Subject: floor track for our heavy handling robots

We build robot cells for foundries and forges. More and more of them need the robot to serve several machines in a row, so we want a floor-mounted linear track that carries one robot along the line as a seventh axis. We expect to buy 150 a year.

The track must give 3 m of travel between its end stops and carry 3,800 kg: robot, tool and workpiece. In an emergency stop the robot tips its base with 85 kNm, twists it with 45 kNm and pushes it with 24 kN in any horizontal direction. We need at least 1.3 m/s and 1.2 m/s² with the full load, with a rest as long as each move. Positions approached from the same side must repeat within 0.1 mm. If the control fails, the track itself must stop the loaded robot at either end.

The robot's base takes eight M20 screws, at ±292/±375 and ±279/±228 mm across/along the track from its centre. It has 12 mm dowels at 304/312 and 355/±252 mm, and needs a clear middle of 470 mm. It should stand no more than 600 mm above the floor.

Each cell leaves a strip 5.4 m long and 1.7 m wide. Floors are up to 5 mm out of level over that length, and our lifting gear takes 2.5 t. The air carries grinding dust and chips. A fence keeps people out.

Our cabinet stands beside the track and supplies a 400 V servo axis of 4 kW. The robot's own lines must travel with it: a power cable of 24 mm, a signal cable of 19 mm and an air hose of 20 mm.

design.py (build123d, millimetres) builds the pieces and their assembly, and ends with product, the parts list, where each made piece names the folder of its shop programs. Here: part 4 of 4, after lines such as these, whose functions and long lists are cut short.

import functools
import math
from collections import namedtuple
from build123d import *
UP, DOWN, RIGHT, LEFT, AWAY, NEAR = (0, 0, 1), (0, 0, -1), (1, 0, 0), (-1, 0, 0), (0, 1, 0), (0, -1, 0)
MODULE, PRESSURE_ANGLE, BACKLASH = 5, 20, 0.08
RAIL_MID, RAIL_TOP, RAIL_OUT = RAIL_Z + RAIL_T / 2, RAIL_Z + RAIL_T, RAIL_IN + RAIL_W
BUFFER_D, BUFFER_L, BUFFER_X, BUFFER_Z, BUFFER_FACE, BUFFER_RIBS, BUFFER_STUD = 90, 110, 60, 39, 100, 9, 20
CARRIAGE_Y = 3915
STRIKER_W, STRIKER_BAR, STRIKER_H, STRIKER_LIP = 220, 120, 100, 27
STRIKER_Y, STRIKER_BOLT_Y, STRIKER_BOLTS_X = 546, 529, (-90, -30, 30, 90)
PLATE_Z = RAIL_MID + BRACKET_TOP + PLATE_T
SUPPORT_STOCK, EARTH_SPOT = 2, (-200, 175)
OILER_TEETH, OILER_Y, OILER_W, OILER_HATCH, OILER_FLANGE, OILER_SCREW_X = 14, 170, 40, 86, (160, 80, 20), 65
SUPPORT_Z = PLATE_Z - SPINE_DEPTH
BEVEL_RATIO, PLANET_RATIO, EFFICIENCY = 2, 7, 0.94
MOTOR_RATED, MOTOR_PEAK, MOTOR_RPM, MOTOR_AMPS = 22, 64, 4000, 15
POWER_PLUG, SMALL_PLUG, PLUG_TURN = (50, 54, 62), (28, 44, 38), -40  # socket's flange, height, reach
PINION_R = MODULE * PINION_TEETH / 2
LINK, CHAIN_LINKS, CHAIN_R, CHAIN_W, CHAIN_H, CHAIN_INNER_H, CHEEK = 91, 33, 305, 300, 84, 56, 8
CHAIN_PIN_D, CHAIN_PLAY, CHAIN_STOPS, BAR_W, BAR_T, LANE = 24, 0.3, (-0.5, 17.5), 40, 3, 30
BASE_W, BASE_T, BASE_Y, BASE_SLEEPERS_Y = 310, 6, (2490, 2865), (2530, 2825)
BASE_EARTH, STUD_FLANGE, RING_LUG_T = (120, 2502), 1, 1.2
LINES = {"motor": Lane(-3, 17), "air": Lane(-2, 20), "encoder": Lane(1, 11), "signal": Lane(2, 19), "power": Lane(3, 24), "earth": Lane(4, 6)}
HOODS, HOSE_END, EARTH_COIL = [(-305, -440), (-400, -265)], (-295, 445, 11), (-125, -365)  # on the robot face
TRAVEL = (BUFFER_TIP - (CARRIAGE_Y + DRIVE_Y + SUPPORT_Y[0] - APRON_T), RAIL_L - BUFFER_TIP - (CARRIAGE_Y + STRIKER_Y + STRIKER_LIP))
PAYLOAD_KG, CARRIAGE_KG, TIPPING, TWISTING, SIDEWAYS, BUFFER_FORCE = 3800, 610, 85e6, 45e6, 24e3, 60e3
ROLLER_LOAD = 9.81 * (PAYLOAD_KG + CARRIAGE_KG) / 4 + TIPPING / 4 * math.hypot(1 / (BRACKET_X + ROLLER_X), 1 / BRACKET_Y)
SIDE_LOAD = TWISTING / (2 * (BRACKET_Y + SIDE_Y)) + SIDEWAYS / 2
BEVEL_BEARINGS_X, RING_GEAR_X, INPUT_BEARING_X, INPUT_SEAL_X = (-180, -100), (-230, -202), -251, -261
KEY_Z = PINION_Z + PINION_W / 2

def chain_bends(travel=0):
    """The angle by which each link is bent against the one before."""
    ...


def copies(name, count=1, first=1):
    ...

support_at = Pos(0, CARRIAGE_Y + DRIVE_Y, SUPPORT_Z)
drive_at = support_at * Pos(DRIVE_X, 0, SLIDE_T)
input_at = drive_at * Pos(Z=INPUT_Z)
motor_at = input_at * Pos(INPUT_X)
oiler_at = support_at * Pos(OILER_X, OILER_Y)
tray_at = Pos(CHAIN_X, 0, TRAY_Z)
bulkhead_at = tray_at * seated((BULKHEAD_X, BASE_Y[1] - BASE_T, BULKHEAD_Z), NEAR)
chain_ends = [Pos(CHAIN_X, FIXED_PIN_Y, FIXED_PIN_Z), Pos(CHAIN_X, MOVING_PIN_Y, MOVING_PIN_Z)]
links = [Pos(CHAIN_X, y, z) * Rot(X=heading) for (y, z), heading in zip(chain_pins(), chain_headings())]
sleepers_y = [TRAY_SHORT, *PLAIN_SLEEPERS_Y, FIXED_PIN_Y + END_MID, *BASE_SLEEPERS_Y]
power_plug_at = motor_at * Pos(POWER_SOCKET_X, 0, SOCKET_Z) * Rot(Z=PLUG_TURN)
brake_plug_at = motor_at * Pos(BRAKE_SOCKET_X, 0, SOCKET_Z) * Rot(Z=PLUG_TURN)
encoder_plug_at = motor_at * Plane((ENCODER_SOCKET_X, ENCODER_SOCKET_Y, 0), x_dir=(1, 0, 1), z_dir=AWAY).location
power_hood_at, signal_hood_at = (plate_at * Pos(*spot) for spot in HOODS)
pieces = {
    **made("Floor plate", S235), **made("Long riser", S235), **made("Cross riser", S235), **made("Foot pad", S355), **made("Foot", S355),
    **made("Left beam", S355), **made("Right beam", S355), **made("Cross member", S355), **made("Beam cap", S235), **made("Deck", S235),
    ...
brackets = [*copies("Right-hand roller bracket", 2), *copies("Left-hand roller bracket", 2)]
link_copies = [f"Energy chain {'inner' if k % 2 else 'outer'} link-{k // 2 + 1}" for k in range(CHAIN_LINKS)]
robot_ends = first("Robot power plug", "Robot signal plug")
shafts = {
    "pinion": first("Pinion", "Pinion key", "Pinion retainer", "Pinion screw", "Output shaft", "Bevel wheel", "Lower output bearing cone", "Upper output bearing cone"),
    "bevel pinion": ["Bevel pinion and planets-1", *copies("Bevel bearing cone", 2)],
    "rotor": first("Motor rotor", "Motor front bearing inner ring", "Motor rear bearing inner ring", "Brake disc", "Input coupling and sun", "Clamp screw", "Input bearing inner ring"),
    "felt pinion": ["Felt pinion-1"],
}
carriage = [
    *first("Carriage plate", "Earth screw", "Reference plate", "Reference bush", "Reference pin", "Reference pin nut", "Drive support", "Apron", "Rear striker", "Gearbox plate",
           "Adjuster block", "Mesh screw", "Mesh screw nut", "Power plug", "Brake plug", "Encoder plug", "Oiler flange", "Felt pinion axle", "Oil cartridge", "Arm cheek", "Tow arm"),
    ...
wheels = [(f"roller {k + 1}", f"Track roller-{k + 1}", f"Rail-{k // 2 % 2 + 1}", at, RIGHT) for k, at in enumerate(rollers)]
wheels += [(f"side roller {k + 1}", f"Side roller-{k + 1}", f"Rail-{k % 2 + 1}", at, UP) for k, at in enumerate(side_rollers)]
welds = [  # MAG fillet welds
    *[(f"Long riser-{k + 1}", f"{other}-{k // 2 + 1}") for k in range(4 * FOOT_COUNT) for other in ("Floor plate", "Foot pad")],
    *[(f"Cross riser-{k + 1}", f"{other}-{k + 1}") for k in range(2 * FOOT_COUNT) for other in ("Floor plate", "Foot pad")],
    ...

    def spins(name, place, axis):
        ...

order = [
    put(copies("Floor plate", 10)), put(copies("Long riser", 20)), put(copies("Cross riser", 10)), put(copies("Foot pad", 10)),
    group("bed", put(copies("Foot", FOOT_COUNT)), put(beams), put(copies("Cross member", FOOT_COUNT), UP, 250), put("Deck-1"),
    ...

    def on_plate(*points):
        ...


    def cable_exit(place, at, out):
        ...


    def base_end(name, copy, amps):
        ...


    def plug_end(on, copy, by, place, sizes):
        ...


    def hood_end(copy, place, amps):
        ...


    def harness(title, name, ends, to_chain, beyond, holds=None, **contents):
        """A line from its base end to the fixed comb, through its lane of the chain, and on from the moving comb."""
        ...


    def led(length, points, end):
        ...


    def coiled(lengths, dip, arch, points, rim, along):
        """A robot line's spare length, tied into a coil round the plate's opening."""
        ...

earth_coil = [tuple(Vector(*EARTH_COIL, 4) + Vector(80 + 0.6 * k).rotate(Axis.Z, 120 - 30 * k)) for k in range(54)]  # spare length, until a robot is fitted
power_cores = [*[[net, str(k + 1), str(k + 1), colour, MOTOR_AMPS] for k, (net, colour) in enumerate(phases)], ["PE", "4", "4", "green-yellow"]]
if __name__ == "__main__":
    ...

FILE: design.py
    harnesses = [
        harness("Motor", "motor",
                {"base": base_end("motor", "Motor socket-1", 80),
                 "split": {"by": "strip", "body": "carriage", "at": on_plate((-45, -850, 148))[0], "along": [-0.85, -0.5, 0.1]},
                 "power": plug_end("Motor housing-1", "Power plug-1", "M40 4", power_plug_at, POWER_PLUG),
                 "brake": plug_end("Motor housing-1", "Brake plug-1", "M17 2", brake_plug_at, SMALL_PLUG)}, 277,
                [led(1455, [(-835, -360, 175), (-720, -290, 192), (-560, -300, 150), (-400, -330, 105), (-220, -370, 92), (-50, -460, 92), (25, -610, 105), (25, -760, 128)], "split"),
                 ["split", 245, "power"], ["split", 135, "brake"]],
                cables=[{"kind": "4x6 + 2x1.5 screened chain cable turquoise", "d": LINES["motor"].d, "from": "base", "to": "split",
                         "cores": [*power_cores, ["BRAKE+", "5", "5", "red 1.5 mm2", 1.2], ["BRAKE-", "6", "6", "blue 1.5 mm2", 1.2]]},
                        {"kind": "4x6 screened flex cable black", "d": 14, "from": "split", "to": "power", "cores": power_cores},
                        {"kind": "2x1.5 screened flex cable black", "d": 7.5, "from": "split", "to": "brake",
                         "cores": [["BRAKE+", "5", "1", "red", 1.2], ["BRAKE-", "6", "2", "blue", 1.2]]}]),
        harness("Encoder", "encoder",
                {"base": base_end("encoder", "Encoder socket-1", 16), "encoder": plug_end("Encoder cap-1", "Encoder plug-1", "M17 10", encoder_plug_at, SMALL_PLUG)}, 285,
                [led(1270, [(-720, -390, 180), (-620, -350, 185), (-450, -375, 140), (-240, -440, 130), (-90, -520, 135), (-50, -610, 160), (-120, -665, 175), (-230, -660, 125)], "encoder")],
                cables=[{"kind": "3x2x0.5 screened twisted-pair chain cable black", "d": LINES["encoder"].d, "from": "base", "to": "encoder",
                         "cores": [[net, str(k + 1), str(k + 1), colour, amps] for k, (net, colour, amps) in enumerate(
                             [("+5V", "red", 0.3), ("0V", "blue", 0.3), ("DATA+", "green", 0.02), ("DATA-", "yellow", 0.02), ("BAT+", "pink", 0.01), ("BAT-", "grey", 0.01)])]}]),
        harness("Robot power", "power", {"base": base_end("power", "Robot power socket-1", 16), "robot": hood_end("Robot power plug-1", power_hood_at, 16)}, 174,
                *coiled((700, 990, 735), [(-640, -310, 120), (-540, -200, 85), (-400, -160, 105)], (-130, -160, 170), [(80, -175, 145), (225, -130, 85), (300, 20, 35), (250, 180, 18), (80, 265, 14)], (-60, 268, 13), LEFT),
                cables=[{"kind": "24x2.5 screened chain cable black", "d": LINES["power"].d, "from": "base", "to": "robot", "amps": 10}]),
        harness("Robot signal", "signal", {"base": base_end("signal", "Robot signal socket-1", 10), "robot": hood_end("Robot signal plug-1", signal_hood_at, 10)}, 350,
                *coiled((735, 940, 635), [(-675, -300, 120), (-565, -175, 92), (-410, -135, 120)], (-130, -142, 186), [(80, -155, 160), (205, -115, 100), (278, 20, 48), (232, 168, 36), (75, 255, 36)], (-60, 272, 36), LEFT),
                cables=[{"kind": "12x2x0.5 screened twisted-pair chain cable black", "d": LINES["signal"].d, "from": "base", "to": "robot", "amps": 1}]),
        harness("Robot air", "air",
                {"base": {"on": "Hose bulkhead-1", "by": "fitting", **cable_exit(bulkhead_at, (0, 0, 35), UP)},
                 "robot": {"by": "open", "body": "carriage", "at": on_plate(HOSE_END)[0], "out": RIGHT}}, 475,
                *coiled((830, 640, 900), [(-785, -325, 140), (-660, -240, 125), (-420, -190, 125)], (-130, -183, 174), [(85, -200, 148), (245, -145, 82)], (325, 30, 26), AWAY),
                cables=[{"kind": "air hose light blue", "d": LINES["air"].d, "from": "base", "to": "robot"}], after="Moving end nut-1"),
        harness("Earth", "earth",
                {"base": {"on": "Earth stud-1", "by": "ring M6", "row": UP, **cable_exit(tray_at, (*BASE_EARTH, BASE_T + STUD_FLANGE), NEAR)},
                 "support": {"on": "Earth screw-1", "by": "ring M8", "row": UP, **cable_exit(support_at, (*EARTH_SPOT, 0), RIGHT)}}, 130,
                [{"via": led(3542, [(-625, -410, 170), (-550, -400, 150), (-470, -400, 70), (-380, -380, 60), (-290, -350, 50), (-215, -325, 22), *earth_coil,
                             (-55, -530, 9), (-66, -580, 0), (-95, -595, -85)], "support"), "dressed": True}],
                wires=[["PE", "base.1", "support.1", "10 mm2 green-yellow flex"]]),
    ]

    def shown(travel):
        pins = {f"chain pin {k + 1}": round(now - drawn, 4) for k, (now, drawn) in enumerate(zip(chain_bends(travel), chain_bends()))}
        return {"move": {"travel": travel, **pins}, "seconds": 0.1, "steady": True}

    ratio = BEVEL_RATIO * PLANET_RATIO
    newtons_per_motor_torque = 1000 * ratio * EFFICIENCY / PINION_R
    product = {
        "name": "Floor track for a heavy industrial robot, 3 m travel",
        "yearly": 150,
        "pieces": pieces,
        "bodies": {"bed": ["Floor plate-1"], "carriage": carriage, **shafts, **{name: [copy] for name, copy, *_ in wheels},
                   **{f"link {k + 1}": [copy] for k, copy in enumerate(link_copies)}},
        "joins": [
            *[[a, b, "weld"] for a, b in welds],
            ["Rack dowel-1", "Dowelled rail seat-1", "press"],
            ["Reference bush-1", "Reference plate-1", "press"],
            *[[pin, brackets[2], "press"] for pin in copies("Reference plate dowel", 2)],
            *[[*pair, "press"] for name, seat, count in (("Grease nipple", "Eccentric stud", 8), ("Core plug", "Eccentric stud", 8), ("Oil nipple", "Wiper holder", 4))
              for pair in zip(copies(name, count), copies(seat, count))],
            *[[pin, "Right beam-1", "press"] for pin in copies("Reference dowel", 2)],
            *[[pin, "Carriage plate-1", "press"] for pin in copies("Robot dowel", 3)],
            ["Pinion-1", "Output shaft-1", "press"],  # shrunk on at 170 C, with no force through the gearbox
            ["Earth stud-1", "Connector bracket-1", "weld"],  # by capacitor discharge
            ["Input coupling and sun-1", "Motor rotor-1", "clamp"],
            *[[end, "Carriage plate-1", "rests"] for end in robot_ends],
        ],
        "joints": [
            {"name": "travel", "type": "slide", "on": "bed", "moves": "carriage", "at": [0, CARRIAGE_Y, RAIL_MID], "axis": AWAY, "range": TRAVEL},
            spins("pinion", drive_at, UP), spins("bevel pinion", input_at * Pos(sum(BEVEL_BEARINGS_X) / 2), RIGHT), spins("rotor", motor_at, RIGHT),
            spins("felt pinion", oiler_at * Pos(Z=KEY_Z - SUPPORT_Z), UP),
            *[spins(name, at, axis) for name, _, _, at, axis in wheels],
            *[{"name": f"chain pin {k + 1}", "type": "hinge", "on": f"link {k}" if k else "bed", "moves": f"link {k + 1}", "at": list(at.position), "axis": LEFT,
               "range": [CHAIN_STOPS[0] - bend, CHAIN_STOPS[1] - bend]} for k, (at, bend) in enumerate(zip(links, chain_bends()))],
        ],
        "loops": [{"between": [f"link {CHAIN_LINKS}", "carriage"], "at": list(chain_ends[1].position), "axis": RIGHT}],
        # The controller's limits lie inside the buffers, and its safe speed monitor drops the brake above 0.8 m/s within 550 mm of either.
        "stops": [{"joint": "travel", "at": TRAVEL[0], "between": ["Apron-1", "Buffer-1"]}, {"joint": "travel", "at": TRAVEL[1], "between": ["Rear striker-1", "Buffer-3"]}],
        "couples": [
            {"follows": "pinion", "drive": "travel", "ratio": -math.degrees(1 / PINION_R), "between": ["Pinion-1", "End rack-2"]},
            {"follows": "bevel pinion", "drive": "pinion", "ratio": -BEVEL_RATIO, "between": ["Bevel pinion and planets-1", "Bevel wheel-1"], "unit": True},
            {"follows": "rotor", "drive": "bevel pinion", "ratio": PLANET_RATIO, "between": ["Input coupling and sun-1", "Bevel pinion and planets-1"], "unit": True},
            {"follows": "felt pinion", "drive": "travel", "ratio": -math.degrees(2 / (MODULE * OILER_TEETH)), "between": ["Felt pinion-1", "End rack-2"]},
            *[{"follows": name, "drive": "travel", "between": [copy, rail], "friction": True} for name, copy, rail, *_ in wheels],
        ],
        # Full-load strokes at 1.5 m/s2, with as long a rest, take 16 N m rms. The brake holds 10 kN at the rack; beyond that it slips, which spares the gears.
        # Rated is the motor's stall torque, which falls to 9.5 N m at top speed
        "drives": [{"joint": "travel", "by": ["Motor housing-1", "Motor rotor-1"], "rated": MOTOR_RATED * newtons_per_motor_torque,
                    "peak": MOTOR_PEAK * newtons_per_motor_torque, "speed": round(MOTOR_RPM / 60 / ratio * math.tau * PINION_R), "brake": True}],
        "tools": [{"on": "Carriage plate-1", "at": [0, CARRIAGE_Y, PLATE_Z], "payload_kg": PAYLOAD_KG}],
        "carries": [{"on": ["Carriage plate-1"], "newtons": round(9.81 * PAYLOAD_KG)}],
        # Each rail is cramped to its shoulder, and each rack to the rail, while it is bolted down.
        # The carriage rolls on with its eccentrics open. They, the mesh and the felts are then set, and the carriage's screws take threadlocker
        "order": order,
        "harnesses": harnesses,
        "show": [shown(round(-1490 * (1 - math.cos(math.pi * k / 30)), 1)) for k in range(1, 61)],
        "stands": False,
        # The floor anchors belong to the site.
        "mounted": [*copies("Floor plate", 10), *copies("Tray sleeper", len(sleepers_y)), "Tray strap-1"],
        "spec": {"grams": 1990000, "size": [4818, None, None], "volts": 400, "watts": 4000,
                 "loads": [{"on": "Track roller inner ring-1", "newtons": round(ROLLER_LOAD), "way": UP}, {"on": "Side roller stud-1", "newtons": round(SIDE_LOAD), "way": RIGHT},
                           {"on": "Stop bracket-1", "newtons": BUFFER_FORCE, "way": NEAR, "at": [0, -BUFFER_FACE, RAIL_TOP + BUFFER_Z]},
                           {"on": "Rear striker-1", "newtons": BUFFER_FORCE, "way": NEAR, "at": [0, CARRIAGE_Y + STRIKER_Y + STRIKER_LIP, RAIL_TOP + BUFFER_Z]}]},
    }
